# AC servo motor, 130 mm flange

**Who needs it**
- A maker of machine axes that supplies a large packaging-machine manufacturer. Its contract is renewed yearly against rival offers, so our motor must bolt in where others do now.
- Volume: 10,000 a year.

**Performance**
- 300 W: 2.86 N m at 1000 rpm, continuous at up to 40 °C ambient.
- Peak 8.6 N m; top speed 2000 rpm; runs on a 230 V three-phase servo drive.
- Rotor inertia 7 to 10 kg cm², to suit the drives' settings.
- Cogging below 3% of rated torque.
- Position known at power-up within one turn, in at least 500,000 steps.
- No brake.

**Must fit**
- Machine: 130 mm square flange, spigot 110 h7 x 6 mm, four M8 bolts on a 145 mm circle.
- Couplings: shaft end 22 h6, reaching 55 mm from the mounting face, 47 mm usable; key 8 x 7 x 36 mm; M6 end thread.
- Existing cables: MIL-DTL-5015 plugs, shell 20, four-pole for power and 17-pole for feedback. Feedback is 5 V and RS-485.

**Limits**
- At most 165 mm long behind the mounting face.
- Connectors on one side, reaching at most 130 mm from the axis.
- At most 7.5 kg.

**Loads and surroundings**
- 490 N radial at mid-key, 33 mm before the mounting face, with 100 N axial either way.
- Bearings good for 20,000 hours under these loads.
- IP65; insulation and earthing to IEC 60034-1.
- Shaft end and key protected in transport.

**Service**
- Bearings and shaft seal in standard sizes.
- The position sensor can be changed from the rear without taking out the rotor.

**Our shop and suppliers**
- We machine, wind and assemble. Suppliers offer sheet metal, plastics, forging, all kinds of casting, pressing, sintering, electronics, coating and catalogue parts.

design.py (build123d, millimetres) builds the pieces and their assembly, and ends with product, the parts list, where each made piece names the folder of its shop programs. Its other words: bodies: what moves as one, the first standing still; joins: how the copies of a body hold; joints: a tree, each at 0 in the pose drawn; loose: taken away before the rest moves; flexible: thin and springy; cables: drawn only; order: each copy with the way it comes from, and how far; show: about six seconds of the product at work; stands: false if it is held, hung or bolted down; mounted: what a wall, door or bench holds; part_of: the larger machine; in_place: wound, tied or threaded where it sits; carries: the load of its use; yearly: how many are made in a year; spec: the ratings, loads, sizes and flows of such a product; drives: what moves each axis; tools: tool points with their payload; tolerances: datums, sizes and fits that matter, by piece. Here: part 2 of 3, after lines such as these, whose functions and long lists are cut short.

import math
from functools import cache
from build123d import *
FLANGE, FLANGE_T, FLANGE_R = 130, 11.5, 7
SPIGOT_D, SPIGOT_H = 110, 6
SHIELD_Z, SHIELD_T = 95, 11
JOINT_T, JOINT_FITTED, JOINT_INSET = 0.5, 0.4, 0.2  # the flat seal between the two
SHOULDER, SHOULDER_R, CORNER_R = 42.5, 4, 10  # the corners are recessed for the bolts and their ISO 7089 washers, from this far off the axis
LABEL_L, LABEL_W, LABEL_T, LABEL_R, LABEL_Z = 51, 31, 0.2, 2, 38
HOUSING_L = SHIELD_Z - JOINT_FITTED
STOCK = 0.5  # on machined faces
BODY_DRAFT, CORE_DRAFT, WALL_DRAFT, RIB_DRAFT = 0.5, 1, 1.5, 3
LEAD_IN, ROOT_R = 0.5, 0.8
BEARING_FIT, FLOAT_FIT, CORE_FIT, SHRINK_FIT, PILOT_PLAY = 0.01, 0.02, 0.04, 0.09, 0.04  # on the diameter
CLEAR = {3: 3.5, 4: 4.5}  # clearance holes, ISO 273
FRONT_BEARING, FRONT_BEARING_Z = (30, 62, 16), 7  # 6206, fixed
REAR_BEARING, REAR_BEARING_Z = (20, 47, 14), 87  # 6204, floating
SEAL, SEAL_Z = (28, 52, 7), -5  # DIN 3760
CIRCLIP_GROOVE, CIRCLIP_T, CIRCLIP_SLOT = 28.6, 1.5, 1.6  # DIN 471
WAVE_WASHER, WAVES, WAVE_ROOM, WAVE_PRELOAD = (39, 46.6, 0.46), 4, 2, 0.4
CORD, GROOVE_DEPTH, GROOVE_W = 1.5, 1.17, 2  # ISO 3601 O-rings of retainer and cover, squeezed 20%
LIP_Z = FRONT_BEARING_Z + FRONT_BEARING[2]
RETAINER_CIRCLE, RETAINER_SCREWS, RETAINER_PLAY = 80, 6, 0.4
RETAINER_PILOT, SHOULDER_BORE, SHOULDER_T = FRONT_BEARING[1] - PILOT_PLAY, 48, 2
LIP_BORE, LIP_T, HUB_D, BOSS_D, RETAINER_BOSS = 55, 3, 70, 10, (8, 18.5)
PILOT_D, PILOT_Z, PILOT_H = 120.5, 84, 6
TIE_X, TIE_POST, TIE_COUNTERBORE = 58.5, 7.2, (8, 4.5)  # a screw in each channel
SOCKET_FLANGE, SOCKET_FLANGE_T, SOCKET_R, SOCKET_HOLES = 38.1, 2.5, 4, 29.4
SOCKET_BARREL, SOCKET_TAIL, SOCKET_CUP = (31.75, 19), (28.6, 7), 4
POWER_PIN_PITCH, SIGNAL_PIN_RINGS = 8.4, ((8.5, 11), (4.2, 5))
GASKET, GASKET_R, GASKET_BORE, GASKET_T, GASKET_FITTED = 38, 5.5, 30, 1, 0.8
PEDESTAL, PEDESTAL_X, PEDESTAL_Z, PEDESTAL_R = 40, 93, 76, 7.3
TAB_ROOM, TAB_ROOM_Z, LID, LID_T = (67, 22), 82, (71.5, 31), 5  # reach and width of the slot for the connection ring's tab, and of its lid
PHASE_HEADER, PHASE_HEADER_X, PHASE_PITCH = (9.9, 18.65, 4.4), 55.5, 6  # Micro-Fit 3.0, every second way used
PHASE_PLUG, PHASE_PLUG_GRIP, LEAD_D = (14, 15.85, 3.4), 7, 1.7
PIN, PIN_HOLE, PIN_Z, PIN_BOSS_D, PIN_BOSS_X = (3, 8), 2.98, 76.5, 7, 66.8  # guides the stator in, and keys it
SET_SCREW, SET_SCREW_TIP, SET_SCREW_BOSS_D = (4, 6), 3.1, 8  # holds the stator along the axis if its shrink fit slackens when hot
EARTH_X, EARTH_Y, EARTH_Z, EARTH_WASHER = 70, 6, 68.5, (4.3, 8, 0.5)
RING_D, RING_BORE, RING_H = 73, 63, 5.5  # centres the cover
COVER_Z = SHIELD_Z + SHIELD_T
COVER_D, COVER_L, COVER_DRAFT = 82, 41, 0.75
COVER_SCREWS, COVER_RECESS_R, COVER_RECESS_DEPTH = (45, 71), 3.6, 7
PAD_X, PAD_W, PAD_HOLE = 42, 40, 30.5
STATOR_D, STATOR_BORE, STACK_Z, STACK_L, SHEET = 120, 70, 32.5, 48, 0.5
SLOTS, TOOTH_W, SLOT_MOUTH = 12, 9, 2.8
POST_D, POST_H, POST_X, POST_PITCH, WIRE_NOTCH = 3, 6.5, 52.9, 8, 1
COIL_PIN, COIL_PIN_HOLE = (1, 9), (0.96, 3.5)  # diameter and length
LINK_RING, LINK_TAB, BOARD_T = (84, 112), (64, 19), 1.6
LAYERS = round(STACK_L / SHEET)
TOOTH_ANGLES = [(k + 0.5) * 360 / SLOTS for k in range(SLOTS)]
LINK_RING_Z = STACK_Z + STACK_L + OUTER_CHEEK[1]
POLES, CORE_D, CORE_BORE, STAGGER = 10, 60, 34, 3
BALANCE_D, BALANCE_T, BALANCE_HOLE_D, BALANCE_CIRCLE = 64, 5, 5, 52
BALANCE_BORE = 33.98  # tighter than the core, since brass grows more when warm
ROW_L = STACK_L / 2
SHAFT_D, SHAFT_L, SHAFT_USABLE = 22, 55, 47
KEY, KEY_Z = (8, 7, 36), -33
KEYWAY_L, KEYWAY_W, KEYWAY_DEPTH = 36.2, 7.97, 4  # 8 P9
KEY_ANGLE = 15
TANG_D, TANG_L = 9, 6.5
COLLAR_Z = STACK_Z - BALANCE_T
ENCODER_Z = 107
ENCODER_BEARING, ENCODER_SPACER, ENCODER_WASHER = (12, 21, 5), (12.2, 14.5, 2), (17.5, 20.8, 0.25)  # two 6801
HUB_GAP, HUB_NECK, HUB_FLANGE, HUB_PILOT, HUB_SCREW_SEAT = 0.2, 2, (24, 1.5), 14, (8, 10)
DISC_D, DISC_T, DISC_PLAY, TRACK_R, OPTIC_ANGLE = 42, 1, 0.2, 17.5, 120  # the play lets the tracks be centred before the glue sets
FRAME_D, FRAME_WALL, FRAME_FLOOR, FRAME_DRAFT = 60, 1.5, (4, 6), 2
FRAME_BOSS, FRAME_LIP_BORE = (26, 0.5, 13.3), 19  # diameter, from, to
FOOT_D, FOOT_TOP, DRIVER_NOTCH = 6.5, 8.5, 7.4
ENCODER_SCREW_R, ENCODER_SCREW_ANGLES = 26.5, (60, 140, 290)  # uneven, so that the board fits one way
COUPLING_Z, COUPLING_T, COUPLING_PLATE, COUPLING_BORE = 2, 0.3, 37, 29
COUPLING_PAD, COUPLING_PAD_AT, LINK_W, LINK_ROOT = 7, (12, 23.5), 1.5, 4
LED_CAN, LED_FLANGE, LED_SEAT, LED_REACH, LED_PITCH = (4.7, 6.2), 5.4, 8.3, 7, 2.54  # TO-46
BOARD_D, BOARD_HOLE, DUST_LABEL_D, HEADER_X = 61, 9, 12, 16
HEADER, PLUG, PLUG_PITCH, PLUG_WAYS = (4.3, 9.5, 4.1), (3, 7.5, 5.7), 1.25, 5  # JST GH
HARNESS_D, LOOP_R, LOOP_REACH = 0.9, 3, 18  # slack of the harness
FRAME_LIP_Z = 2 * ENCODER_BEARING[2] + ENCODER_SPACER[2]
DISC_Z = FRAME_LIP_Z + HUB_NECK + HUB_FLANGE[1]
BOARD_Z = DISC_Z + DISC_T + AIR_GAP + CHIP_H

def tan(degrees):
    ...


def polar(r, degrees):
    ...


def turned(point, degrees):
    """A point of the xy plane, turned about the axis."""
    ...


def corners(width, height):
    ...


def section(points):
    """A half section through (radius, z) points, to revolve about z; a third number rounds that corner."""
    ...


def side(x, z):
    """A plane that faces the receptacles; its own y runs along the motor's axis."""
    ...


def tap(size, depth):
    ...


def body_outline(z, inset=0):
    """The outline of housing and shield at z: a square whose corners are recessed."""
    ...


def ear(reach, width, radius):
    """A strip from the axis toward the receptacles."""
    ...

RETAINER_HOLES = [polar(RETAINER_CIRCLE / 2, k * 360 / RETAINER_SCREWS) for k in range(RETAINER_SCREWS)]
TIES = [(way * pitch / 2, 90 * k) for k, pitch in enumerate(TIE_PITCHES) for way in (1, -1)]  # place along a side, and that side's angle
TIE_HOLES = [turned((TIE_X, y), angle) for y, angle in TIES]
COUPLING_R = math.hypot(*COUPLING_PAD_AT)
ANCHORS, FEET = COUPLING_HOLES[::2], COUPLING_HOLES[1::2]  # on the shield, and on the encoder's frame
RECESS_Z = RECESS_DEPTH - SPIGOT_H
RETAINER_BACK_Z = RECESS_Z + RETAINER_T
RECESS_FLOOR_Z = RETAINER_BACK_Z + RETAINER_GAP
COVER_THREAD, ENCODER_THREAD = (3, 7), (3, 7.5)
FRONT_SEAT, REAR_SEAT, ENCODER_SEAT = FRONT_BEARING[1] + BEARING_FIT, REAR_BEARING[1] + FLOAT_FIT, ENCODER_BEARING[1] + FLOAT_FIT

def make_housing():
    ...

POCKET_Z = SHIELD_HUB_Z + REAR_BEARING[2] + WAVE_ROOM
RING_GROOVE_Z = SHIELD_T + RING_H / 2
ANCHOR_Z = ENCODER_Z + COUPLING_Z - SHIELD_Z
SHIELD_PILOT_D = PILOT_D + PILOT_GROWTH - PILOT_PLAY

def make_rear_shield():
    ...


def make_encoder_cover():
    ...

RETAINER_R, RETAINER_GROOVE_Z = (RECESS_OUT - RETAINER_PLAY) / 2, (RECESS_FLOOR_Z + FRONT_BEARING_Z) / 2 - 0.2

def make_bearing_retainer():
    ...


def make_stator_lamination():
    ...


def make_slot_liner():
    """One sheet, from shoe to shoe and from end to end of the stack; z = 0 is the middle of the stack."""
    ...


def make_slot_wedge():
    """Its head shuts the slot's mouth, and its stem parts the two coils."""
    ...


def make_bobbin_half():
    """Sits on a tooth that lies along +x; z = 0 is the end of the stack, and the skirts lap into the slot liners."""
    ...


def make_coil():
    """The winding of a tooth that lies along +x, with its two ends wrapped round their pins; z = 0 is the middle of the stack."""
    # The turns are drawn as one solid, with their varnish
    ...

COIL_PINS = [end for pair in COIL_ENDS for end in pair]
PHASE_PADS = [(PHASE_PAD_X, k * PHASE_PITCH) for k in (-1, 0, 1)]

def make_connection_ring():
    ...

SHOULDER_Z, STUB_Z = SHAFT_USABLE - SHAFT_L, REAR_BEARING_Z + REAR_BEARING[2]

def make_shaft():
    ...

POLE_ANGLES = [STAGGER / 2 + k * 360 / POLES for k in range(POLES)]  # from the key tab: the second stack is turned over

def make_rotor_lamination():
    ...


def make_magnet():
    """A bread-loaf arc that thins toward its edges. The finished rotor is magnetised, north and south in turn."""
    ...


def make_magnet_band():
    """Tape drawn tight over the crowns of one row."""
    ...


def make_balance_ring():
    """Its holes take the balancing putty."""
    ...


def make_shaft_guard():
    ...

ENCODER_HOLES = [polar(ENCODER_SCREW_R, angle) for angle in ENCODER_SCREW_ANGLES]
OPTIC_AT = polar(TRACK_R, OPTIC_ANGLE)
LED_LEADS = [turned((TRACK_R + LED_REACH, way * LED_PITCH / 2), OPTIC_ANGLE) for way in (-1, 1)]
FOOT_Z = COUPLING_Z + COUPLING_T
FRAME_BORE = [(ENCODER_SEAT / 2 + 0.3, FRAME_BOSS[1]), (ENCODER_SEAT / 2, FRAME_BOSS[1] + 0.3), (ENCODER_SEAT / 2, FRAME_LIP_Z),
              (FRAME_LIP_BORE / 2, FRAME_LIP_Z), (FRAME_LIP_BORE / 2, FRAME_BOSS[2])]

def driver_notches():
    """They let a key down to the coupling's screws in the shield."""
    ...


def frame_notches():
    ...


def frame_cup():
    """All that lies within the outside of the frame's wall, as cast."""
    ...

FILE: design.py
@cache
def frame_casting():
    """A cup round the disc: it holds the bearings, the LED below the disc and the board above it."""
    (under, floor), (boss, low, high), top = FRAME_FLOOR, FRAME_BOSS, BOARD_Z + STOCK
    inner = FRAME_D / 2 + (top - under) * tan(FRAME_DRAFT) - FRAME_WALL
    optic = Plane((*OPTIC_AT, floor), x_dir=(*polar(1, OPTIC_ANGLE), 0), z_dir=(0, 0, 1))
    with BuildPart() as room:
        revolve(section([(0, top), (inner, top), (inner - (top - floor) * tan(RIB_DRAFT), floor, ROOT_R), (boss / 2 + 0.4, floor, ROOT_R), (boss / 2, high), (0, high)]), Axis.Z)
        # Posts of the board and bosses over the feet, run into the wall
        for r, angles, z in ((ENCODER_SCREW_R, ENCODER_SCREW_ANGLES, top), (COUPLING_R, (90, 270), FOOT_TOP)):
            with BuildSketch(Plane.XY.offset(z)):
                with Locations(*[Rot(0, 0, angle) * Pos(r, 0) for angle in angles]):
                    Circle(FOOT_D / 2)
                    Rectangle(FOOT_D, FOOT_D, align=(Align.MIN, Align.CENTER))
            extrude(amount=under - z, taper=-FRAME_DRAFT, mode=Mode.SUBTRACT)
        # Socket of the LED, run into the boss, and open toward the rim for its leads
        with BuildSketch(optic.offset(LED_SEAT + FRAME_WALL - floor)):
            Circle(LED_FLANGE / 2 + FRAME_WALL)
            Rectangle(TRACK_R - boss / 2 + 1.5, LED_FLANGE + 2 * FRAME_WALL, align=(Align.MAX, Align.CENTER))
        extrude(amount=under - LED_SEAT - FRAME_WALL, taper=-RIB_DRAFT, mode=Mode.SUBTRACT)
        with BuildSketch(optic.offset(LED_SEAT - floor)):
            Circle(LED_FLANGE / 2 + 0.05)
        extrude(amount=2 * FRAME_WALL, taper=-RIB_DRAFT)
        with BuildSketch(optic):
            with Locations((2.5, 0)):
                Rectangle(LED_REACH, LED_PITCH + 1.2)
        extrude(amount=floor, taper=-RIB_DRAFT)
    with BuildPart() as frame:
        add(frame_cup())
        add(room.part, mode=Mode.SUBTRACT)
        add(frame_notches(), mode=Mode.SUBTRACT)
        with BuildSketch(Plane.XY.offset(low)):
            Circle(boss / 2)
        extrude(amount=under - low, taper=-RIB_DRAFT)
        with BuildSketch(Plane.XY.offset(FOOT_Z - STOCK)):
            with Locations(*FEET):
                Circle(FOOT_D / 2)
        extrude(amount=under + STOCK - FOOT_Z, taper=-RIB_DRAFT)
        add(frame_core(), mode=Mode.SUBTRACT)
    return frame.part


@cache
def frame_core():
    """The bearings' bore, as cast."""
    (_, low, high), bore, lip = FRAME_BOSS, ENCODER_BEARING[1] / 2 - STOCK + 0.2, FRAME_LIP_BORE / 2 - STOCK + 0.1
    with BuildPart() as core:
        revolve(section([(0, low), (bore, low), (bore - 0.55, FRAME_LIP_Z - STOCK), (lip, FRAME_LIP_Z - STOCK), (lip - 0.1, high), (0, high)]), Axis.Z)
    return core.part


def make_encoder_frame():
    with BuildPart() as frame:
        add(frame_casting())
        # Turned: the bearings' seat and the feet from one side, the rim from the other
        revolve(section([(0, 0), (FRAME_D, 0), (FRAME_D, FOOT_Z), (COUPLING_R - FOOT_D, FOOT_Z), (COUPLING_R - FOOT_D, FRAME_BOSS[1]), *FRAME_BORE, (0, FRAME_BOSS[2])]),
                Axis.Z, mode=Mode.SUBTRACT)
        split(bisect_by=Plane.XY.offset(BOARD_Z), keep=Keep.BOTTOM)
        with Locations(*[(*at, BOARD_Z) for at in ENCODER_HOLES]):
            add(tap(*ENCODER_THREAD), mode=Mode.SUBTRACT)
        with Locations(*[(*at, FOOT_TOP) for at in FEET]):
            Hole(ENCODER_THREAD[0] / 2, FOOT_TOP)
    return frame.part


COUPLING_PADS = [turned(COUPLING_PAD_AT, 90 * k) for k in range(4)]


def coupling_corners():
    """Corners (x, y, radius) of the coupling: a square plate with a link and its pad along each side."""
    (x, y), plate, pad, link = COUPLING_PAD_AT, COUPLING_PLATE / 2, COUPLING_PAD / 2, LINK_W / 2
    quarter = [(y + link, plate, 1), (LINK_ROOT - plate, plate, 1), (LINK_ROOT - plate, y - link, 1), (x - pad, y - link, 1), (x - pad, y - pad, 1),
               (x + pad, y - pad, 2), (x + pad, y + pad, 2), (x - pad, y + pad, 1), (x - pad, y + link, 1)]
    return [(*turned(corner[:2], 90 * k), corner[2]) for k in range(4) for corner in quarter]


def make_encoder_coupling():
    """Two opposite links hold on to the shield and two to the frame: stiff against turning, they yield across and along the axis."""
    with BuildPart() as coupling:
        with BuildSketch() as leaf:
            Polygon(*[corner[:2] for corner in coupling_corners()], align=None)
            for x, y, radius in coupling_corners():
                fillet(leaf.vertices().sort_by_distance((x, y, 0))[0], radius)
            Circle(COUPLING_BORE / 2, mode=Mode.SUBTRACT)
            with Locations(*COUPLING_PADS):
                Circle(CLEAR[3] / 2, mode=Mode.SUBTRACT)
        extrude(amount=COUPLING_T)
    return coupling.part


HUB_JOURNAL, HUB_TOP = ENCODER_BEARING[0] + BEARING_FIT, DISC_Z + DISC_T
HUB_FRONT = [(HUB_JOURNAL / 2 - 0.3, HUB_GAP), (HUB_JOURNAL / 2, HUB_GAP + 0.6), (HUB_JOURNAL / 2, FRAME_LIP_Z), (ENCODER_SPACER[1] / 2, FRAME_LIP_Z),
             (ENCODER_SPACER[1] / 2, FRAME_LIP_Z + HUB_NECK), (HUB_FLANGE[0] / 2, FRAME_LIP_Z + HUB_NECK)]
HUB_REAR = [(HUB_PILOT / 2 - 0.3, HUB_TOP), (HUB_PILOT / 2, HUB_TOP - 0.3), (HUB_PILOT / 2, DISC_Z), (HUB_FLANGE[0] / 2, DISC_Z)]
HUB_BORE = [(TANG_D / 2 + 0.3, HUB_GAP), (TANG_D / 2, HUB_GAP + 0.3), (TANG_D / 2, TANG_L + 0.5), (CLEAR[4] / 2, TANG_L + 0.5)]


def make_disc_hub():
    """It ends short of the shaft's shoulder, so that its screw clamps the inner rings too."""
    with BuildPart() as hub:
        revolve(section([*HUB_FRONT, *HUB_REAR[::-1], (CLEAR[4] / 2, HUB_TOP), *HUB_BORE[::-1]]), Axis.Z)
        with Locations((0, 0, HUB_TOP)):
            Hole(HUB_SCREW_SEAT[0] / 2, HUB_TOP - HUB_SCREW_SEAT[1])
    return hub.part


def make_encoder_board():
    """Its screw holes leave room to set the chip over the tracks by its signals."""
    with BuildPart() as board:
        with BuildSketch():
            Circle(BOARD_D / 2)
            Circle(BOARD_HOLE / 2, mode=Mode.SUBTRACT)
            add(driver_notches(), mode=Mode.SUBTRACT)
            for places, diameter in ((ENCODER_HOLES, CLEAR[3]), (LED_LEADS, 0.9)):
                with Locations(*places):
                    Circle(diameter / 2, mode=Mode.SUBTRACT)
        extrude(amount=BOARD_T)
    return board.part


# ---------------------------------------------------------------- die-cut pieces

def make_shield_seal():
    """A flat seal; the shield's pilot centres it."""
    with BuildPart() as seal:
        with BuildSketch():
            add(body_outline(SHIELD_Z, JOINT_INSET))
            add(ear(LID[0] - JOINT_INSET, LID[1] - 2 * JOINT_INSET, SHOULDER_R))
            Circle(PILOT_D / 2 + JOINT_INSET, mode=Mode.SUBTRACT)
            with Locations(*TIE_HOLES):
                Circle(CLEAR[4] / 2, mode=Mode.SUBTRACT)
        extrude(amount=JOINT_T)
    return seal.part


def make_gasket():
    with BuildPart() as gasket:
        with BuildSketch():
            RectangleRounded(GASKET, GASKET, GASKET_R)
            Circle(GASKET_BORE / 2, mode=Mode.SUBTRACT)
            with Locations(*corners(SOCKET_HOLES, SOCKET_HOLES)):
                Circle(CLEAR[3] / 2, mode=Mode.SUBTRACT)
        extrude(amount=GASKET_T)
    return gasket.part


def make_dust_label():
    """Shuts the board's hole over the hub's screw."""
    with BuildPart() as label:
        with BuildSketch():
            Circle(DUST_LABEL_D / 2)
        extrude(amount=LABEL_T)
    return label.part


def make_label():
    with BuildPart() as label:
        with BuildSketch():
            RectangleRounded(LABEL_L, LABEL_W, LABEL_R)
        extrude(amount=LABEL_T)
    return label.part


# ---------------------------------------------------------------- bought parts

def make_ring(bore, outside, width):
    with BuildPart() as ring:
        with BuildSketch():
            Circle(outside / 2)
            Circle(bore / 2, mode=Mode.SUBTRACT)
        extrude(amount=width)
    return ring.part


def make_inner_ring(bore, outside, width):
    # The balls are drawn with this ring and without their cage, though they go round at less than half its speed
    with BuildPart() as ring:
        add(make_ring(bore, bore + 0.32 * (outside - bore), width))
        chamfer(ring.edges().filter_by(GeomType.CIRCLE).group_by(SortBy.RADIUS)[0], min(LEAD_IN, 0.06 * width))
        with Locations((0, 0, width / 2)), PolarLocations((bore + outside) / 4, 9):
            Sphere(0.15 * (outside - bore))
    return ring.part


def make_outer_ring(bore, outside, width):
    """With its two seals, which lie a little under its faces."""
    inner, land, outer = (bore + 0.33 * (outside - bore)) / 2, (bore + 0.7 * (outside - bore)) / 2, outside / 2
    edge = min(LEAD_IN, 0.06 * width)
    with BuildPart() as ring:
        revolve(section([(inner, 0.3), (land, 0.3), (land, 0), (outer - edge, 0), (outer, edge), (outer, width - edge), (outer - edge, width),
                         (land, width), (land, width - 0.3), (inner, width - 0.3), (inner, width - 1.5), (land, width - 1.5), (land, 1.5), (inner, 1.5)]), Axis.Z)
        with Locations((0, 0, width / 2)):
            Torus((bore + outside) / 4, 0.15 * (outside - bore) + 0.01, mode=Mode.SUBTRACT)
    return ring.part


def make_shaft_seal():
    """Closed side to the air; the sprung lip and the dust lip bear on the shaft."""
    shaft, outer, width = SEAL[0] / 2, SEAL[1] / 2 + 0.1, SEAL[2]
    with BuildPart() as seal:
        revolve(section([(shaft, 0.3), (shaft + 1.5, 0), (outer - 0.4, 0), (outer, 0.4), (outer, width - 1), (outer - 0.5, width), (outer - 2, width),
                         (outer - 2, 2), (shaft + 3, 2), (shaft + 2, 2.8), (shaft + 2.8, 4.2), (shaft + 2.2, 5.2), (shaft + 0.8, 5.2), (shaft - 0.15, 4.2),
                         (shaft + 1, 2.5), (shaft + 1, 1.2)]), Axis.Z)
    return seal.part


def make_o_ring(bore):
    with BuildPart() as ring:
        Torus((bore + CORD) / 2, CORD / 2)
    return ring.part


def make_circlip():
    with BuildPart() as clip:
        with BuildSketch():
            with Locations((-0.7, 0)):
                Circle(CIRCLIP_GROOVE / 2 + 2.8)
            with Locations((CIRCLIP_GROOVE / 2 + 2, 0)):
                RectangleRounded(6, 11, 2)
            Circle(CIRCLIP_GROOVE / 2, mode=Mode.SUBTRACT)
            with Locations((CIRCLIP_GROOVE / 2, 0)):
                Rectangle(12, 2, mode=Mode.SUBTRACT)
            with Locations((CIRCLIP_GROOVE / 2 + 2.5, 3.2), (CIRCLIP_GROOVE / 2 + 2.5, -3.2)):
                Circle(1, mode=Mode.SUBTRACT)
        extrude(amount=CIRCLIP_T)
    return clip.part


def make_wave_washer(bore, outside, thickness):
    """It preloads a pair of bearings through one outer ring."""
    # It is drawn only a little higher than its room, not at its free height
    rise = (WAVE_ROOM + WAVE_PRELOAD - thickness) / 2
    rims = [Edge.make_spline([Vector(*polar(d / 2, a), rise * (1 + math.cos(math.radians(WAVES * a)))) for a in range(0, 360, 9)], periodic=True)
            for d in (bore, outside)]
    with BuildPart() as washer:
        add(Solid.extrude(Face.make_surface_from_curves(*rims), (0, 0, thickness)))
    return washer.part


def make_key():
    with BuildPart() as key:
        with BuildSketch():
            SlotOverall(KEY[2], KEY[0], rotation=90)
        extrude(amount=KEY[1])
        chamfer(key.edges().group_by(Axis.Z)[0] + key.edges().group_by(Axis.Z)[-1], 0.3)
    return key.part


def make_dowel(diameter, length):
    with BuildPart() as dowel:
        Cylinder(diameter / 2, length, align=(Align.CENTER, Align.CENTER, Align.MIN))
        chamfer(dowel.edges().filter_by(GeomType.CIRCLE), 0.2)
    return dowel.part


def shank(size, length):
    return [(0, -length), (0.38 * size, -length), (size / 2, 0.12 * size - length), (size / 2, 0)]


def make_cap_screw(size, length):
    head, key = {3: (5.5, 2.5), 4: (7, 3)}[size]
    with BuildPart() as screw:
        revolve(section([*shank(size, length), (head / 2, 0), (head / 2, 0.9 * size), (0.45 * head, size), (0, size)]), Axis.Z)
        with BuildSketch(Plane.XY.offset(size)):
            RegularPolygon(key / 2, 6, major_radius=False)
        extrude(amount=-0.55 * size, mode=Mode.SUBTRACT)
    return screw.part


def make_button_screw(size, length):
    head, height, key = 1.9 * size, 0.55 * size, {3: 2, 4: 2.5}[size]
    with BuildPart() as screw:
        with BuildSketch(Plane.XZ):
            with BuildLine():
                Polyline((0.3 * head, height), (0, height), *shank(size, length), (head / 2, 0), (head / 2, 0.2 * height))
                RadiusArc((head / 2, 0.2 * height), (0.3 * head, height), -size)
            make_face()
        revolve(axis=Axis.Z)
        with BuildSketch(Plane.XY.offset(height)):
            RegularPolygon(key / 2, 6, major_radius=False)
        extrude(amount=-0.7 * height, mode=Mode.SUBTRACT)
    return screw.part


def make_set_screw(size, length):
    cone = (size - SET_SCREW_TIP) / 2
    with BuildPart() as screw:
        revolve(section([(0, -length), (size / 2 - cone, -length), (size / 2, cone - length), (size / 2, -cone), (size / 2 - cone, 0), (0, 0)]), Axis.Z)
        with BuildSketch():
            RegularPolygon(size / 4, 6, major_radius=False)
        extrude(amount=-0.6 * size, mode=Mode.SUBTRACT)
    return screw.part


def make_pan_screw(size, length):
    head, height = {3: (5.6, 2.4), 4: (8, 3.1)}[size]
    with BuildPart() as screw:
        revolve(section([*shank(size, length), (head / 2, 0), (head / 2, 0.45 * height), (0.44 * head, 0.8 * height), (0.3 * head, height), (0, height)]), Axis.Z)
        with BuildSketch(Plane.XY.offset(height)):
            Rectangle(size, 0.22 * size)
            Rectangle(0.22 * size, size)
        extrude(amount=-0.58 * height, mode=Mode.SUBTRACT)
    return screw.part


POWER_PINS = corners(POWER_PIN_PITCH, POWER_PIN_PITCH)
SIGNAL_PINS = [polar(r, 90 + k * 360 / count) for r, count in SIGNAL_PIN_RINGS for k in range(count)] + [(0, 0)]


def make_receptacle(pins, pin_d):
    """z = 0 is the back of its flange; the keyed barrel points to +z, the solder cups to -z."""
    barrel, top = SOCKET_BARREL[0] / 2, SOCKET_FLANGE_T + SOCKET_BARREL[1]
    with BuildPart() as receptacle:
        with BuildSketch():
            RectangleRounded(SOCKET_FLANGE, SOCKET_FLANGE, SOCKET_R)
            with Locations(*corners(SOCKET_HOLES, SOCKET_HOLES)):
                Circle(3.2 / 2, mode=Mode.SUBTRACT)
        extrude(amount=SOCKET_FLANGE_T)
        revolve(section([(0, -SOCKET_TAIL[1]), (SOCKET_TAIL[0] / 2, -SOCKET_TAIL[1]), (SOCKET_TAIL[0] / 2, 0), (barrel - 1, 0), (barrel - 1, 5), (barrel, 6),
                         (barrel, top - 1), (barrel - 1, top), (barrel - 2, top), (barrel - 2, 6), (0, 6)]), Axis.Z)
        with BuildSketch(Plane.XY.offset(6)):
            with Locations((0, barrel - 2.5)):
                Rectangle(2.4, 2)
            with Locations(*pins):
                Circle(pin_d / 2)
        extrude(amount=SOCKET_BARREL[1] - 6)
        with BuildSketch(Plane.XY.offset(-SOCKET_TAIL[1])):
            with Locations(*pins):
                Circle(pin_d / 2 + 0.5)
        extrude(amount=-SOCKET_CUP)
    return receptacle.part


TERMINAL_T, TERMINAL_NECK, TERMINAL_BARREL = 0.8, (-6, 0, 0.9), 5
TERMINAL_BEND, TERMINAL_TURN = 60, -18  # its barrel is bent up and turned toward the earth pin
BARREL_WAY = Vector(polar(-1, TERMINAL_BEND)[0], 0, polar(1, TERMINAL_BEND)[1])


def make_earth_terminal():
    with BuildPart() as terminal:
        with BuildSketch():
            Circle(4)
            Rectangle(7.2, 3, align=(Align.MAX, Align.CENTER))
            Circle(4.3 / 2, mode=Mode.SUBTRACT)
        extrude(amount=TERMINAL_T)
        with BuildSketch(Plane(TERMINAL_NECK, z_dir=BARREL_WAY)):
            Circle(1.5)
        extrude(amount=TERMINAL_BARREL)
    return terminal.part


def make_led():
    """A point source behind a collimating lens; its sleeved leads are formed to rise outside the disc."""
    drop, top = LED_SEAT - FRAME_FLOOR[1] - 1, BOARD_Z + BOARD_T + 1 - LED_SEAT
    with BuildPart() as led:
        revolve(section([(0, 0), (LED_FLANGE / 2, 0), (LED_FLANGE / 2, 0.3), (LED_CAN[0] / 2, 0.3), (LED_CAN[0] / 2, LED_CAN[1], 1.5), (0, LED_CAN[1])]), Axis.Z)
        for way in (-1, 1):
            with BuildSketch(Plane.XZ.offset(way * LED_PITCH / 2)):
                Polygon((-0.25, 0), (-0.25, -drop), (LED_REACH + 0.25, -drop), (LED_REACH + 0.25, top), (LED_REACH - 0.25, top),
                        (LED_REACH - 0.25, 0.5 - drop), (0.25, 0.5 - drop), (0.25, 0), align=None)
            extrude(amount=0.25, both=True)
    return led.part


def make_plug(less=0):
    # Plugs and headers are drawn without their latches and contacts
    with BuildPart() as plug:
        with BuildSketch():
            Rectangle(PLUG[0] - less, PLUG[1] - less)
            with Locations((PLUG[0] / 2, PLUG[1] / 2)):  # the cut corner keys it
                Rectangle(1, 1, rotation=45, mode=Mode.SUBTRACT)
        extrude(amount=PLUG[2])
    return plug.part


def make_header():
    with BuildPart() as header:
        Box(*HEADER, align=(Align.CENTER, Align.CENTER, Align.MIN))
        with Locations((0, 0, 1)):
            add(make_plug(PILOT_PLAY), mode=Mode.SUBTRACT)
    return header.part


def make_phase_plug(less=0):
    """It is drawn where it sits in its header."""
    with BuildPart() as plug:
        with BuildSketch(side(PHASE_HEADER[0] - PHASE_PLUG_GRIP, PHASE_HEADER[2] / 2)):
            Rectangle(PHASE_PLUG[1] - less, PHASE_PLUG[2] - less)
            with Locations((PHASE_PLUG[1] / 2, PHASE_PLUG[2] / 2)):  # the cut corner keys it
                Rectangle(1, 1, rotation=45, mode=Mode.SUBTRACT)
        extrude(amount=PHASE_PLUG[0])
    return plug.part


def make_phase_header():
    """It lies on its board, open toward +x."""
    with BuildPart() as header:
        Box(*PHASE_HEADER, align=(Align.MIN, Align.CENTER, Align.MIN))
        add(make_phase_plug(PILOT_PLAY), mode=Mode.SUBTRACT)
        with Locations(*[(x - PHASE_HEADER_X, y) for x, y in PHASE_PADS]):
            Cylinder(COIL_PIN[0] / 2, BOARD_T + 1.4, align=(Align.CENTER, Align.CENTER, Align.MAX))
    return header.part


# ---------------------------------------------------------------- places

MOTOR = Location(Plane((0, 0, FLANGE / 2), x_dir=(0, 1, 0), z_dir=(1, 0, 0)))
ROTOR = MOTOR * Rot(0, 0, KEY_ANGLE)
OVER = Rot(180, 0, 0)
POWER = MOTOR * side(PEDESTAL_X, PEDESTAL_Z).location
FEEDBACK = MOTOR * side(PAD_X, COVER_Z + COVER_L / 2).location
EARTH = MOTOR * side(EARTH_X, EARTH_Z).location * Pos(EARTH_Y, 0, 0) * Rot(0, 0, TERMINAL_TURN)
UNDER_TAB = MOTOR * Pos(PHASE_HEADER_X, 0, LINK_RING_Z) * OVER
ENCODER, ENCODER_ROTOR = MOTOR * Pos(0, 0, ENCODER_Z), ROTOR * Pos(0, 0, ENCODER_Z)
ON_BOARD = ENCODER * Pos(HEADER_X, 0, BOARD_Z + BOARD_T)
LABEL = Pos(0, FLANGE / 2, 0) * Rot(BODY_DRAFT, 0, 0) * Plane((0, 0, LABEL_Z), x_dir=(0, 0, 1), z_dir=(0, 1, 0)).location
STACK_END_Z = STACK_Z + STACK_L
ROWS = [ROTOR * Pos(0, 0, STACK_Z), ROTOR * Pos(0, 0, STACK_END_Z) * OVER]
SLOT_PLACES = [MOTOR * Rot(0, 0, k * 360 / SLOTS) * Pos(0, 0, STACK_Z + ROW_L) for k in range(SLOTS)]
SET_SCREW_X = math.sqrt((STATOR_D / 2) ** 2 - (EARTH_Y - SET_SCREW_TIP / 2) ** 2) + SET_SCREW[1]
ENCODER_BEARING_Z = (0, FRAME_LIP_Z - ENCODER_BEARING[2])

if __name__ == "__main__":
    stator_lamination, rotor_lamination, bobbin_half, coil = make_stator_lamination(), make_rotor_lamination(), make_bobbin_half(), make_coil()
    magnet, band, balance_ring, gasket, label = make_magnet(), make_magnet_band(), make_balance_ring(), make_gasket(), make_label()
    liner, wedge, coil_pin = make_slot_liner(), make_slot_wedge(), make_dowel(*COIL_PIN)
    socket_screw, retainer_screw, coupling_screw = make_pan_screw(3, 8), make_button_screw(4, 16), make_button_screw(3, 6)
    tie_screw, cover_screw, encoder_screw = make_cap_screw(4, 16), make_cap_screw(3, 40), make_cap_screw(3, 8)
    small_outer, small_inner = make_outer_ring(*ENCODER_BEARING), make_inner_ring(*ENCODER_BEARING)
    assembly = Compound(children=[
        MOTOR * make_housing(),  # Housing-1
        MOTOR * Pos(0, 0, SHIELD_Z) * make_rear_shield(),  # Rear shield-1
        MOTOR * Pos(0, 0, COVER_Z) * make_encoder_cover(),  # Encoder cover-1
        *[MOTOR * Rot(0, 0, angle) * LABEL * label for angle in (0, 90)],  # Label
        MOTOR * Pos(0, 0, SEAL_Z) * make_shaft_seal(),  # Shaft seal-1
        MOTOR * Pos(0, 0, FRONT_BEARING_Z) * make_outer_ring(*FRONT_BEARING),  # Front bearing outer ring-1
        ROTOR * Pos(0, 0, FRONT_BEARING_Z) * make_inner_ring(*FRONT_BEARING),  # Front bearing inner ring-1
        MOTOR * make_bearing_retainer(),  # Bearing retainer-1
        MOTOR * Pos(0, 0, RETAINER_GROOVE_Z) * make_o_ring(FRONT_BEARING[1] - 2 * CORD),  # Retainer O-ring-1
        *[MOTOR * Pos(*at, RECESS_Z) * OVER * retainer_screw for at in RETAINER_HOLES],  # Retainer screw, thread lock
        *[MOTOR * Pos(0, 0, STACK_Z + k * SHEET) * stator_lamination for k in range(LAYERS)],  # Stator lamination
        *[place * liner for place in SLOT_PLACES],  # Slot liner
        *[MOTOR * Rot(0, 0, angle) * end * bobbin_half for end in (Pos(0, 0, STACK_Z) * OVER, Pos(0, 0, STACK_END_Z)) for angle in TOOTH_ANGLES],  # Bobbin half
        *[MOTOR * Pos(*at, STACK_END_Z + POST_H - COIL_PIN_HOLE[1]) * coil_pin for at in COIL_PINS],  # Terminal pin
        *[MOTOR * Rot(0, 0, angle) * Pos(0, 0, STACK_Z + ROW_L) * coil for angle in TOOTH_ANGLES],  # Stator coil
        *[place * wedge for place in SLOT_PLACES],  # Slot wedge
        MOTOR * Pos(0, 0, LINK_RING_Z) * make_connection_ring(),  # Connection ring-1
        UNDER_TAB * make_phase_header(),  # Phase header-1
        UNDER_TAB * make_phase_plug(),  # Phase plug-1
        MOTOR * side(PIN_BOSS_X - PIN[1], PIN_Z).location * make_dowel(*PIN),  # Stator pin-1
        MOTOR * side(SET_SCREW_X, EARTH_Z).location * Pos(-EARTH_Y, 0, 0) * make_set_screw(*SET_SCREW),  # Stator set screw, thread lock-1
        ROTOR * make_shaft(),  # Shaft-1
        ROTOR * side(SHAFT_D / 2 - KEYWAY_DEPTH, KEY_Z).location * make_key(),  # Key-1
        ROTOR * Pos(0, 0, FRONT_BEARING_Z - CIRCLIP_T) * make_circlip(),  # Circlip-1
        *[row * Pos(0, 0, k * SHEET) * rotor_lamination for row in ROWS for k in range(LAYERS // 2)],  # Rotor lamination
        *[row * Rot(0, 0, angle) * magnet for row in ROWS for angle in POLE_ANGLES],  # Rotor magnet
        *[row * Rot(0, 0, POLE_ANGLES[0]) * band for row in ROWS],  # Magnet band
        *[ROTOR * Pos(0, 0, z) * balance_ring for z in (COLLAR_Z, STACK_END_Z)],  # Balance ring
        ROTOR * Pos(0, 0, SHOULDER_Z) * OVER * make_shaft_guard(),  # Shaft guard-1
        MOTOR * Pos(0, 0, REAR_BEARING_Z) * make_outer_ring(*REAR_BEARING),  # Rear bearing outer ring-1
        ROTOR * Pos(0, 0, REAR_BEARING_Z) * make_inner_ring(*REAR_BEARING),  # Rear bearing inner ring-1
        MOTOR * Pos(0, 0, STUB_Z - WAVE_PRELOAD / 2) * make_wave_washer(*WAVE_WASHER),  # Wave washer-1
        MOTOR * Pos(0, 0, SHIELD_Z - (JOINT_FITTED + JOINT_T) / 2) * make_shield_seal(),  # Shield seal-1
        *[MOTOR * Pos(*at, COVER_Z - TIE_COUNTERBORE[1]) * tie_screw for at in TIE_HOLES],  # Tie screw
        ENCODER * make_encoder_frame(),  # Encoder frame-1
        *[ENCODER * Pos(0, 0, z) * small_outer for z in ENCODER_BEARING_Z],  # Encoder bearing outer ring
        *[ENCODER_ROTOR * Pos(0, 0, z) * small_inner for z in ENCODER_BEARING_Z],  # Encoder bearing inner ring
        ENCODER_ROTOR * Pos(0, 0, ENCODER_BEARING[2]) * make_ring(*ENCODER_SPACER),  # Encoder spacer-1
        ENCODER * Pos(0, 0, ENCODER_BEARING[2] - WAVE_PRELOAD / 2) * make_wave_washer(*ENCODER_WASHER),  # Encoder wave washer-1
        ENCODER * Pos(0, 0, COUPLING_Z) * Rot(0, 0, math.degrees(math.atan2(*COUPLING_PAD_AT))) * make_encoder_coupling(),  # Encoder coupling-1
        *[ENCODER * Pos(*at, z) * way * coupling_screw for places, z, way in ((FEET, COUPLING_Z, OVER), (ANCHORS, FOOT_Z, Rot(0, 0, 0))) for at in places],  # Coupling screw, thread lock
        ENCODER * Pos(*OPTIC_AT, LED_SEAT) * Rot(0, 0, OPTIC_ANGLE) * make_led(),  # Encoder LED-1
        ENCODER_ROTOR * make_disc_hub(),  # Disc hub-1
        ENCODER_ROTOR * Pos(0, 0, DISC_Z) * make_ring(HUB_PILOT + DISC_PLAY, DISC_D, DISC_T),  # Encoder disc-1
        ENCODER_ROTOR * Pos(0, 0, HUB_SCREW_SEAT[1]) * make_cap_screw(4, 12),  # Hub screw, thread lock-1
        ENCODER * Pos(0, 0, BOARD_Z) * make_encoder_board(),  # Encoder board-1
        *[ENCODER * Pos(*at, BOARD_Z + BOARD_T) * encoder_screw for at in ENCODER_HOLES],  # Encoder screw, thread lock
        ENCODER * Pos(0, 0, BOARD_Z + BOARD_T) * make_dust_label(),  # Dust label-1
        ON_BOARD * make_header(),  # Harness header-1
        ON_BOARD * Pos(0, 0, 1) * make_plug(),  # Harness plug-1
        MOTOR * Pos(0, 0, SHIELD_Z + RING_GROOVE_Z) * make_o_ring(RING_D - 2 * CORD),  # Cover O-ring-1
        *[MOTOR * Pos(*at, COVER_Z + COVER_L - COVER_RECESS_DEPTH) * cover_screw for at in corners(*COVER_SCREWS)],  # Cover screw, thread lock
        EARTH * make_earth_terminal(),  # Earth terminal-1
        EARTH * Pos(0, 0, TERMINAL_T) * make_ring(*EARTH_WASHER),  # Earth lock washer-1
        EARTH * Pos(0, 0, TERMINAL_T + EARTH_WASHER[2]) * make_pan_screw(4, 6),  # Earth screw-1
        *[face * Pos(0, 0, (GASKET_FITTED - GASKET_T) / 2) * gasket for face in (POWER, FEEDBACK)],  # Gasket
        POWER * Pos(0, 0, GASKET_FITTED) * make_receptacle(POWER_PINS, 2.4),  # Power receptacle-1
        FEEDBACK * Pos(0, 0, GASKET_FITTED) * make_receptacle(SIGNAL_PINS, 1.6),  # Feedback receptacle-1
        *[face * Pos(*at, GASKET_FITTED + SOCKET_FLANGE_T) * socket_screw for face in (POWER, FEEDBACK) for at in corners(SOCKET_HOLES, SOCKET_HOLES)],  # Receptacle screw, thread lock
    ])

# ---------------------------------------------------------------- product

FRONT, REAR, AWAY, NEAR, UP = [-1, 0, 0], [1, 0, 0], [0, 1, 0], [0, -1, 0], [0, 0, 1]
KEY_WAY = [0, *polar(1, KEY_ANGLE)]
RATED_NM, PEAK_NM, TOP_RPM, RADIAL_N, AXIAL_N = 2.86, 8.6, 2000, 490, 100


def copies(name, count, first=1):
    return [f"{name}-{k}" for k in range(first, first + count)]


def spot(frame, *point):
    """A point of that frame, in the product's."""
    return [round(v, 3) for v in (frame * Pos(*point)).position]


def put(what, way, travel):
    return {"put": [what] if isinstance(what, str) else what, "from": way, "travel": travel}


def lead(d, colour, *points):
    return {"d": d, "finish": f"{colour} plastic", "through": [["stator", at, way] for at, way in points]}


def phase_lead(colour, y, cup):
    """From the plug to its cup in two bends."""
    start, end = Vector(spot(UNDER_TAB, PHASE_PLUG_END, -y, PHASE_HEADER[2] / 2)), Vector(spot(POWER, *cup, CUP_END))
    ahead = Vector(AWAY) * (end - start).dot(Vector(AWAY))
    aside = end - start - ahead
    along, across = polar(1, min(90, 2 * math.degrees(math.atan2(aside.length, ahead.length))))
    middle = ([round(v, 3) for v in point] for point in ((start + end) / 2, Vector(AWAY) * along + aside.normalized() * across))
    return lead(LEAD_D, colour, (list(start), AWAY), tuple(middle), (list(end), AWAY))


def harness_wire(colour, y, cup):
    """From the plug to its cup by a loop under the cover's end, long enough to plug it in before the cover goes on."""
    low, high, far = PLUG_TOP + LOOP_R, PLUG_TOP + 3 * LOOP_R, -HEADER_X - LOOP_REACH
    loop = [(0, y, PLUG_TOP, REAR), (-LOOP_R, y, low, NEAR), (far, y, low, NEAR), (far - LOOP_R, y, low + LOOP_R, REAR), (far, y, high, AWAY), (0, cup[0], high, AWAY)]
    return lead(HARNESS_D, colour, *[(spot(ON_BOARD, *at), way) for *at, way in loop], (spot(FEEDBACK, *cup, CUP_END), AWAY))


STATOR_STACK, ROTOR_STACK = copies("Stator lamination", LAYERS), copies("Rotor lamination", LAYERS)
BOBBINS, COILS, MAGNETS = copies("Bobbin half", 2 * SLOTS), copies("Stator coil", SLOTS), copies("Rotor magnet", 2 * POLES)
CORE_ROWS = [ROTOR_STACK[:LAYERS // 2], ROTOR_STACK[LAYERS // 2:]]
MAGNET_ROWS = [MAGNETS[:POLES], MAGNETS[POLES:]]
LINERS, WEDGES, TERMINALS = copies("Slot liner", SLOTS), copies("Slot wedge", SLOTS), copies("Terminal pin", 2 * SLOTS)
SOCKET_SCREWS, COUPLING_SCREWS = copies("Receptacle screw, thread lock", 8), copies("Coupling screw, thread lock", 4)
SMALL_OUTERS, SMALL_INNERS = copies("Encoder bearing outer ring", 2), copies("Encoder bearing inner ring", 2)
CUP_END = GASKET_FITTED - SOCKET_TAIL[1] - SOCKET_CUP
PLUG_TOP, PHASE_PLUG_END = 1 + PLUG[2], PHASE_HEADER[0] - PHASE_PLUG_GRIP + PHASE_PLUG[0]
PHASE_CUPS, EARTH_CUP = [POWER_PINS[k] for k in (1, 0, 3)], POWER_PINS[2]
SIGNAL_CUPS = [SIGNAL_PINS[k] for k in (9, 10, 0, 1, 2)]
BARREL_END = Vector(TERMINAL_NECK) + BARREL_WAY * TERMINAL_BARREL

product = {
    "name": "AC servo motor, 130 mm flange, 300 W",
    "yearly": 10000,
    "part_of": "machine axis",
    "stands": False,
    "mounted": ["Housing-1"],
    "pieces": {
        # The housing's mounting face and spigot are masked, and stay bare metal; it has one outer finish here
        "Housing": {"folder": "housing", "material": "aluminium A380", "finish": "#24251f paint", "inside": "aluminium"},
        "Rear shield": {"folder": "rear_shield", "material": "aluminium A380", "finish": "#24251f paint"},
        "Encoder cover": {"folder": "encoder_cover", "material": "aluminium A380", "finish": "#30302e paint"},
        "Bearing retainer": {"folder": "bearing_retainer", "material": "aluminium A380", "finish": "aluminium"},
        "Stator lamination": {"folder": "stator_lamination", "material": "electrical steel M400-50A", "finish": "steel"},
        "Bobbin half": {"folder": "bobbin_half", "material": "PPS-GF40", "finish": "#d8cfb4 plastic"},
        "Connection ring": {"folder": "connection_ring", "material": "FR4", "finish": "green plastic"},
        "Shaft": {"folder": "shaft", "material": "steel C45", "finish": "steel"},
        "Rotor lamination": {"folder": "rotor_lamination", "material": "electrical steel M400-50A", "finish": "steel"},
        "Balance ring": {"folder": "balance_ring", "material": "brass C360", "finish": "brass"},
        "Shaft guard": {"folder": "shaft_guard", "material": "LDPE", "finish": "#d9cd1e plastic", "flexible": True},
        "Encoder frame": {"folder": "encoder_frame", "material": "aluminium A380", "finish": "aluminium"},
        "Encoder coupling": {"folder": "encoder_coupling", "material": "stainless spring steel 301", "finish": "steel", "flexible": True},
        "Disc hub": {"folder": "disc_hub", "material": "stainless steel 303", "finish": "steel"},
        "Encoder board": {"folder": "encoder_board", "material": "FR4", "finish": "green plastic"},
        "Shield seal": {"folder": "shield_seal", "material": "rubber NBR", "finish": "black rubber"},
        "Gasket": {"folder": "gasket", "material": "rubber NBR", "finish": "black rubber"},
        "Label": {"folder": "label", "material": "PET", "finish": "#c4c6c2 plastic"},
        "Dust label": {"folder": "dust_label", "material": "PET", "finish": "#c4c6c2 plastic"},
        "Stator coil": {"bought": "enamelled copper winding wire 0.71 mm, grade 2, class F, 64 turns, 1.9 A, varnished", "material": "copper", "finish": "copper", "grams": 33},
        "Slot liner": {"bought": "aramid slot liner 0.25, class F, creased", "material": "aramid paper", "finish": "#ece5cf plastic", "grams": 0.8},
        "Slot wedge": {"bought": "T slot wedge 6 x 16.6 x 52, glass polyester, class F", "material": "glass polyester", "finish": "#b5482f plastic", "grams": 1.3},
        "Terminal pin": {"bought": "knurled solder pin 1 x 9, tinned, 7 A", "material": "brass C260", "finish": "tin", "grams": 0.06},
        "Rotor magnet": {"bought": "NdFeB arc magnet N38SH 17.2 x 4 x 24, nickel plated", "material": "NdFeB", "finish": "nickel", "grams": 10},
        "Magnet band": {"bought": "glass banding tape 24 x 0.25, resin impregnated", "material": "glass cloth", "finish": "#c9b36a plastic", "grams": 2},
        "Front bearing outer ring": {"bought": "ball bearing 6206-2RS 30 x 62 x 16", "material": "bearing steel 100Cr6", "finish": "steel", "grams": 145},
        "Front bearing inner ring": {"bought": "ball bearing 6206-2RS 30 x 62 x 16", "material": "bearing steel 100Cr6", "finish": "steel", "grams": 55},
        # Two O-rings in the rear bearing's outer ring keep it from creeping in its seat; it is drawn plain
        "Rear bearing outer ring": {"bought": "anti-creep ball bearing AC-6204-2RS 20 x 47 x 14", "material": "bearing steel 100Cr6", "finish": "steel", "grams": 77},
        "Rear bearing inner ring": {"bought": "anti-creep ball bearing AC-6204-2RS 20 x 47 x 14", "material": "bearing steel 100Cr6", "finish": "steel", "grams": 30},
        "Encoder bearing outer ring": {"bought": "ball bearing 6801-ZZ P5 12 x 21 x 5", "material": "bearing steel 100Cr6", "finish": "steel", "grams": 3.7},
        "Encoder bearing inner ring": {"bought": "ball bearing 6801-ZZ P5 12 x 21 x 5", "material": "bearing steel 100Cr6", "finish": "steel", "grams": 2.6},
        "Encoder spacer": {"bought": "bearing spacer ring 12.2 x 14.5 x 2, ground", "material": "steel C45", "finish": "steel", "grams": 0.8},
        "Encoder wave washer": {"bought": "bearing preload wave spring 17.5 x 20.8 x 0.25, 2.6 free, 20 N at 2", "material": "spring steel", "finish": "blackened steel", "grams": 0.2, "flexible": True},
        "Shaft seal": {"bought": "radial shaft seal DIN 3760 AS 28 x 52 x 7, grease between the lips", "material": "rubber NBR", "finish": "black rubber", "grams": 16},
        "Circlip": {"bought": "circlip DIN 471 30 x 1.5", "material": "spring steel", "finish": "blackened steel", "grams": 3.3, "flexible": True},
        "Wave washer": {"bought": "bearing preload wave spring 39 x 46.6 x 0.46, 3.8 free, 129 N at 2", "material": "spring steel", "finish": "blackened steel", "grams": 1.9, "flexible": True},
        "Stator pin": {"bought": "ISO2338 3x8"},
        "Key": {"bought": "parallel key DIN 6885 A 8 x 7 x 36", "material": "steel C45", "finish": "steel", "grams": 15},
        # Both O-rings are fitted with silicone grease
        "Cover O-ring": {"bought": "ORING 70x1.5", "material": "rubber NBR"},
        "Retainer O-ring": {"bought": "ORING 59x1.5", "material": "rubber NBR"},
        "Retainer screw, thread lock": {"bought": "ISO7380 M4x16", "finish": "zinc steel"},
        "Tie screw": {"bought": "ISO4762 M4x16", "finish": "zinc steel"},
        "Stator set screw, thread lock": {"bought": "ISO4026 M4x6"},
        "Coupling screw, thread lock": {"bought": "ISO7380 M3x6"},
        "Cover screw, thread lock": {"bought": "ISO4762 M3x40"},
        "Encoder screw, thread lock": {"bought": "ISO4762 M3x8"},
        "Hub screw, thread lock": {"bought": "ISO4762 M4x12"},
        "Receptacle screw, thread lock": {"bought": "ISO7045 M3x8"},
        "Earth screw": {"bought": "ISO7045 M4x6"},
        # The washer's teeth and the terminal pins' knurl are drawn plain
        "Earth lock washer": {"bought": "serrated lock washer DIN 6798 A 4.3", "material": "spring steel", "finish": "zinc steel", "grams": 0.14},
        "Encoder disc": {"bought": "encoder code disc 42 x 14.2 x 1, chromium on glass, three nonius tracks, 1024 lines", "material": "glass", "finish": "clear", "grams": 3.1},
        "Encoder LED": {"bought": "infrared point-source LED with collimating lens, TO-46, 850 nm, 20 mA, formed leads", "finish": "clear", "grams": 0.3},
        "Phase header": {"bought": "Molex Micro-Fit 3.0 header, right angle, 5 ways with 3 pins, 600 V 8.5 A", "finish": "black plastic", "grams": 1.2},
        "Phase plug": {"bought": "Molex Micro-Fit 3.0 plug, 5 ways with 3 contacts, 600 V 8.5 A", "finish": "black plastic", "grams": 1},
        "Harness header": {"bought": "JST GH header BM05B-GHS-TBT, 5 ways, 1 A", "finish": "white plastic", "grams": 0.3},
        "Harness plug": {"bought": "JST GH plug GHR-05V-S, 5 ways, 1 A", "finish": "white plastic", "grams": 0.2},
        "Earth terminal": {"bought": "crimp ring terminal M4, 0.75 mm2", "material": "copper", "finish": "tin", "grams": 0.6},
        "Power receptacle": {"bought": "circular connector MS3102E20-4P, sealed, 4 pins, 500 V 23 A", "finish": "#55583f paint", "grams": 42},
        "Feedback receptacle": {"bought": "circular connector MS3102E20-29P, sealed, 17 pins, 13 A", "finish": "#55583f paint", "grams": 45},
    },
    "bodies": {
        "stator": ["Housing-1"],
        "rotor": ["Shaft-1", "Key-1", "Circlip-1", *ROTOR_STACK, *MAGNETS, *copies("Magnet band", 2), *copies("Balance ring", 2),
                  "Front bearing inner ring-1", "Rear bearing inner ring-1", *SMALL_INNERS, "Encoder spacer-1", "Disc hub-1", "Encoder disc-1", "Hub screw, thread lock-1"],
        "guard": ["Shaft guard-1"],
    },
    "joins": [
        # The laminations carry a bonding varnish, and are baked into stacks
        *[[a, b, "glue"] for stack in (STATOR_STACK, *CORE_ROWS) for a, b in zip(stack, stack[1:])],
        *[[lamination, "Housing-1", "press"] for lamination in STATOR_STACK],
        *[[coil, bobbin, "tie"] for coil, bobbin in zip(2 * COILS, BOBBINS)],
        *[[liner, STATOR_STACK[LAYERS // 2], "glue"] for liner in LINERS],
        *[[wedge, liner, "glue"] for wedge, liner in zip(WEDGES, LINERS)],
        *[[pin, BOBBINS[SLOTS + k // 2], "press"] for k, pin in enumerate(TERMINALS)],
        *[[pin, COILS[k // 2], "solder"] for k, pin in enumerate(TERMINALS)],
        *[[piece, "Connection ring-1", "solder"] for piece in (*TERMINALS, "Phase header-1")],
        *[[lamination, "Shaft-1", "press"] for lamination in ROTOR_STACK],
        *[[magnet, row[LAYERS // 4], "glue"] for magnets, row in zip(MAGNET_ROWS, CORE_ROWS) for magnet in magnets],
        *[[band, magnet, "glue"] for band, magnets in zip(copies("Magnet band", 2), MAGNET_ROWS) for magnet in magnets],
        *[[piece, "Shaft-1", "press"] for piece in (*copies("Balance ring", 2), "Front bearing inner ring-1", "Rear bearing inner ring-1", "Key-1")],
        ["Stator pin-1", "Housing-1", "press"],
        ["Shaft seal-1", "Bearing retainer-1", "press"],
        *[[label, "Housing-1", "glue"] for label in copies("Label", 2)],
        *[[ring, "Disc hub-1", "press"] for ring in SMALL_INNERS],
        [SMALL_OUTERS[1], "Encoder frame-1", "glue"],
        ["Dust label-1", "Encoder board-1", "glue"],
        ["Encoder disc-1", "Disc hub-1", "glue"],
        ["Encoder LED-1", "Encoder frame-1", "glue"],
        ["Encoder LED-1", "Encoder board-1", "solder"],
        ["Harness header-1", "Encoder board-1", "solder"],
        # The plugs are held by their latches as well as by their contacts
        ["Harness plug-1", "Harness header-1", "press"],
        ["Phase plug-1", "Phase header-1", "press"],
    ],
    "joints": [
        {"name": "shaft", "type": "hinge", "on": "stator", "moves": "rotor", "at": spot(MOTOR, 0, 0, 0), "axis": FRONT},
        {"name": "guard", "type": "slide", "on": "rotor", "moves": "guard", "at": spot(MOTOR, 0, 0, SHOULDER_Z), "axis": FRONT, "range": [0, 70], "loose": True},
    ],
    "drives": [{"joint": "shaft", "by": ["Stator coil-1", "Rotor magnet-1"], "rated": RATED_NM, "peak": PEAK_NM, "speed": TOP_RPM * 6, "brake": False}],
    "tools": [{"on": "Shaft-1", "at": spot(MOTOR, 0, 0, KEY_Z), "payload_kg": 50}],  # a motor has no payload; this is the radial load that its shaft end bears
    "carries": [{"on": ["Shaft-1"], "newtons": RADIAL_N}],
    # Supply, all from the servo drive in its cabinet, which has the fuses, limits the current and cuts the torque at an emergency stop:
    #   motor    three phases, 230 V, 1.9 A rated (2 A when warm) and 6 A peak: power receptacle, 0.75 mm2 leads U, V and W, keyed plug, connection ring, twelve coils in star
    #   earth    fourth pin of the power receptacle, 0.75 mm2 lead, ring terminal and lock washer on a screw of its own in the housing
    #   encoder  5 V, 0.1 A: feedback receptacle, harness (5 V, 0 V, data pair, screen), keyed plug, encoder board with its 3.3 V rail and LED
    # There is no brake and no fan.
    "cables": [
        # Both receptacles come with their leads and plugs on. The power leads are cut 40 longer than drawn, and the slack lies in the pedestal
        *[phase_lead(colour, y, cup) for colour, (_, y), cup in zip(("red", "white", "black"), PHASE_PADS, PHASE_CUPS)],
        lead(LEAD_D, "green", (spot(EARTH, *BARREL_END), spot(Rot(*EARTH.orientation), *BARREL_WAY)), (spot(POWER, *EARTH_CUP, CUP_END), AWAY)),
        # The harness is drawn without the sleeve that bundles it
        *[harness_wire(colour, (PLUG_WAYS // 2 - k) * PLUG_PITCH, cup) for k, (colour, cup) in enumerate(zip(("red", "black", "blue", "yellow", "grey"), SIGNAL_CUPS))],
    ],
    "order": [
        put("Housing-1", UP, 150),
        put("Stator pin-1", AWAY, 40),
        {"group": "stator", "steps": [
            *[put(lamination, REAR, 10) for lamination in STATOR_STACK],
            put(LINERS, REAR, 55),
            put(BOBBINS[:SLOTS], FRONT, 15),
            put(BOBBINS[SLOTS:], REAR, 15),
            put(TERMINALS, REAR, 10),
            {"put": COILS, "in_place": "wound"},
            put(WEDGES, FRONT, 65),
            {"group": "ring", "steps": [put("Connection ring-1", UP, 20), put("Phase header-1", FRONT, 10)]},
            put("@ring", REAR, 15)]},
        put("@stator", REAR, 80),  # its notch runs onto the pin while the housing is still hot
        put("Stator set screw, thread lock-1", AWAY, 40),
        put(["Front bearing outer ring-1", "Front bearing inner ring-1"], FRONT, 35),  # it slides into its seat
        {"group": "retainer", "steps": [put("Bearing retainer-1", UP, 20), put("Retainer O-ring-1", REAR, 10)]},
        put("@retainer", FRONT, 20),
        put(copies("Retainer screw, thread lock", RETAINER_SCREWS), FRONT, 25),  # crosswise to 1 N m and no more, since the flange doesn't seat
        {"group": "rotor", "steps": [
            put("Shaft-1", UP, 50),
            put("Balance ring-1", REAR, 90),
            *[put(lamination, REAR, 85) for lamination in CORE_ROWS[0] + CORE_ROWS[1][::-1]],
            *[put(magnet, [0, *polar(1, KEY_ANGLE + way * angle)], 10) for row, way in zip(MAGNET_ROWS, (1, -1)) for magnet, angle in zip(row, POLE_ANGLES)],
            put("Balance ring-2", REAR, 45),
            {"put": ["Magnet band-1"], "in_place": "wound"},
            {"put": ["Magnet band-2"], "in_place": "wound"},
            put(["Rear bearing inner ring-1", "Rear bearing outer ring-1"], REAR, 35)]},
        # The rotor is led between centres and pressed by the shaft's rear end. A tube anvil reaches through the retainer's open bore
        # and backs the front bearing's inner ring, so that the press does not act through the balls
        put("@rotor", REAR, 160),
        put("Circlip-1", FRONT, 70),
        put("Shaft seal-1", FRONT, 65),  # over a sleeve that covers the keyway
        {"group": "shield", "steps": [put("Rear shield-1", UP, 50), put("Wave washer-1", FRONT, 25), put("Shield seal-1", FRONT, 15)]},
        put("@shield", REAR, 35),
        put(copies("Tie screw", len(TIES)), REAR, 25),
        put("Phase plug-1", AWAY, 40),
        put("Earth terminal-1", AWAY, 35),
        put("Earth lock washer-1", AWAY, 35),
        put("Earth screw-1", AWAY, 40),
        put("Gasket-1", AWAY, 10),
        put("Power receptacle-1", AWAY, 25),
        put(SOCKET_SCREWS[:4], AWAY, 35),
        {"group": "encoder", "steps": [
            put("Encoder frame-1", UP, 30),
            put("Encoder LED-1", REAR, 20),
            put([SMALL_OUTERS[1], SMALL_INNERS[1]], FRONT, 20),
            put("Disc hub-1", REAR, 25),  # a tube anvil in the frame's open bore backs the inner ring
            put("Encoder wave washer-1", FRONT, 15),
            put("Encoder spacer-1", FRONT, 15),
            put([SMALL_OUTERS[0], SMALL_INNERS[0]], FRONT, 15),  # pressed by its inner ring, with the hub's bare flange on the anvil
            put("Encoder disc-1", REAR, 10),  # centred under a microscope to 0.003, turning in these bearings
            put("Encoder coupling-1", FRONT, 10),
            put(COUPLING_SCREWS[:2], FRONT, 15),
            {"group": "board", "steps": [put("Encoder board-1", UP, 20), put("Harness header-1", REAR, 10)]},
            put("@board", REAR, 15),  # shifted until its signals are in step, then screwed down
            put(copies("Encoder screw, thread lock", 3), REAR, 15)]},
        put("@encoder", REAR, 20),
        put("Hub screw, thread lock-1", REAR, 35),
        put(COUPLING_SCREWS[2:], REAR, 30),  # then the rotor is locked by direct current, and the angle offset is stored
        put("Dust label-1", REAR, 10),
        put("Cover O-ring-1", REAR, 30),
        put("Harness plug-1", REAR, 15),
        {"group": "cover", "steps": [put("Encoder cover-1", UP, 50), put("Gasket-2", AWAY, 10), put("Feedback receptacle-1", AWAY, 25), put(SOCKET_SCREWS[4:], AWAY, 35)]},
        put("@cover", REAR, 35),
        put(copies("Cover screw, thread lock", 4), REAR, 55),
        put("Label-1", UP, 10),
        put("Label-2", NEAR, 10),
        put("Key-1", KEY_WAY, 15),
        put("Shaft guard-1", FRONT, 60),
    ],
    "show": [
        {"move": {"guard": 70}, "seconds": 1},
        {"move": {"shaft": 90}, "seconds": 0.5},
        {"move": {"shaft": 180}, "seconds": 0.5},
        {"move": {"shaft": 1080}, "seconds": 2.5, "steady": True},
        {"move": {"shaft": 0}, "seconds": 1.5},
    ],
    "tolerances": {
        "Housing": {"general": "ISO 2768-mK", "datums": [[0, STATOR_D / 2, 0], [SPIGOT_D / 2, 0, -SPIGOT_H / 2]], "features": [
            {"at": [SPIGOT_D / 2, 0, -SPIGOT_H / 2], "size": "h7"},
            {"at": [FRONT_SEAT / 2, 0, FRONT_BEARING_Z + FRONT_BEARING[2] / 2], "size": "JS6", "position": 0.03, "ra": 0.8},
            {"at": [0, RETAINER_CIRCLE / 2, RECESS_FLOOR_Z], "place": 0.05},
            {"at": [0, (LIP_BORE + FRONT_SEAT) / 4, LIP_Z], "place": 0.05},
            {"at": [0, PILOT_D / 2 + 2, HOUSING_L], "place": 0.05},
            {"at": [0, STATOR_D / 2, STACK_Z + ROW_L], "size": "JS7", "position": 0.04},
            {"at": [0, PILOT_D / 2, HOUSING_L - PILOT_H / 2], "size": "JS7", "position": 0.04}]},
        "Bearing retainer": {"general": "ISO 2768-mK", "datums": [[0, (LIP_BORE + RETAINER_PILOT) / 4, FRONT_BEARING_Z], [0, RETAINER_PILOT / 2, FRONT_BEARING_Z - 1]], "features": [
            {"at": [0, RETAINER_PILOT / 2, FRONT_BEARING_Z - 1], "size": "js7"},
            {"at": [0, RETAINER_PILOT / 2 - GROOVE_DEPTH, RETAINER_GROOVE_Z], "size": "js9"},
            {"at": [0, RETAINER_CIRCLE / 2, RETAINER_BACK_Z], "place": 0.05},
            {"at": [SEAL[1] / 2, 0, SEAL_Z + SEAL[2] / 2], "size": "H8", "position": 0.05, "ra": 1.6}]},
        "Rear shield": {"general": "ISO 2768-mK", "datums": [[0, PILOT_D / 2 + 2, 0], [0, SHIELD_PILOT_D / 2, -PILOT_H / 2]], "features": [
            {"at": [0, SHIELD_PILOT_D / 2, -PILOT_H / 2], "size": "js6"},
            {"at": [REAR_SEAT / 2, 0, 0], "size": "JS6", "position": 0.03, "ra": 0.8},
            {"at": [0, REAR_SEAT / 2 - 2, POCKET_Z], "place": 0.05},
            {"at": [COUPLING_R + FOOT_D / 2, 0, ANCHOR_Z], "place": 0.05},
            {"at": [0, (RING_D - PILOT_PLAY) / 2, SHIELD_T + 1], "size": "js7"},
            {"at": [0, (RING_D - PILOT_PLAY) / 2 - GROOVE_DEPTH, RING_GROOVE_Z], "size": "js9"}]},
        "Encoder cover": {"general": "ISO 2768-mK", "datums": [[-RING_D / 2 - 2, 0, 0], [0, RING_D / 2, RING_H / 2]], "features": [
            {"at": [0, RING_D / 2, RING_H / 2], "size": "H8", "ra": 1.6}]},
        "Encoder frame": {"general": "ISO 2768-mK", "datums": [[0, (FRAME_LIP_BORE + ENCODER_SEAT) / 4, FRAME_LIP_Z], [0, ENCODER_SEAT / 2, FRAME_LIP_Z / 2]], "features": [
            {"at": [0, ENCODER_SEAT / 2, FRAME_LIP_Z / 2], "size": "JS6", "ra": 0.8},
            {"at": [*polar(ENCODER_SCREW_R + FOOT_D / 2, ENCODER_SCREW_ANGLES[0]), BOARD_Z], "place": 0.03},
            {"at": [FOOT_D / 2 - 1, COUPLING_R, FOOT_Z], "place": 0.05}]},
        "Disc hub": {"general": "ISO 2768-mK", "datums": [[0, (HUB_JOURNAL + ENCODER_SPACER[1]) / 4, FRAME_LIP_Z], [0, HUB_JOURNAL / 2, FRAME_LIP_Z / 2]], "features": [
            {"at": [0, HUB_JOURNAL / 2, FRAME_LIP_Z / 2], "size": "h5", "ra": 0.4},  # 0.002 to 0.01 tight
            {"at": [0, TANG_D / 2, TANG_L / 2], "size": "H7", "position": 0.02},
            {"at": [0, HUB_PILOT / 2, DISC_Z + DISC_T / 3], "size": "h9"},
            {"at": [0, (HUB_PILOT + HUB_FLANGE[0]) / 4, DISC_Z], "place": 0.02}]},
        "Balance ring": {"general": "ISO 2768-mK", "features": [{"at": [BALANCE_BORE / 2, 0, BALANCE_T / 2], "size": "JS7"}]},
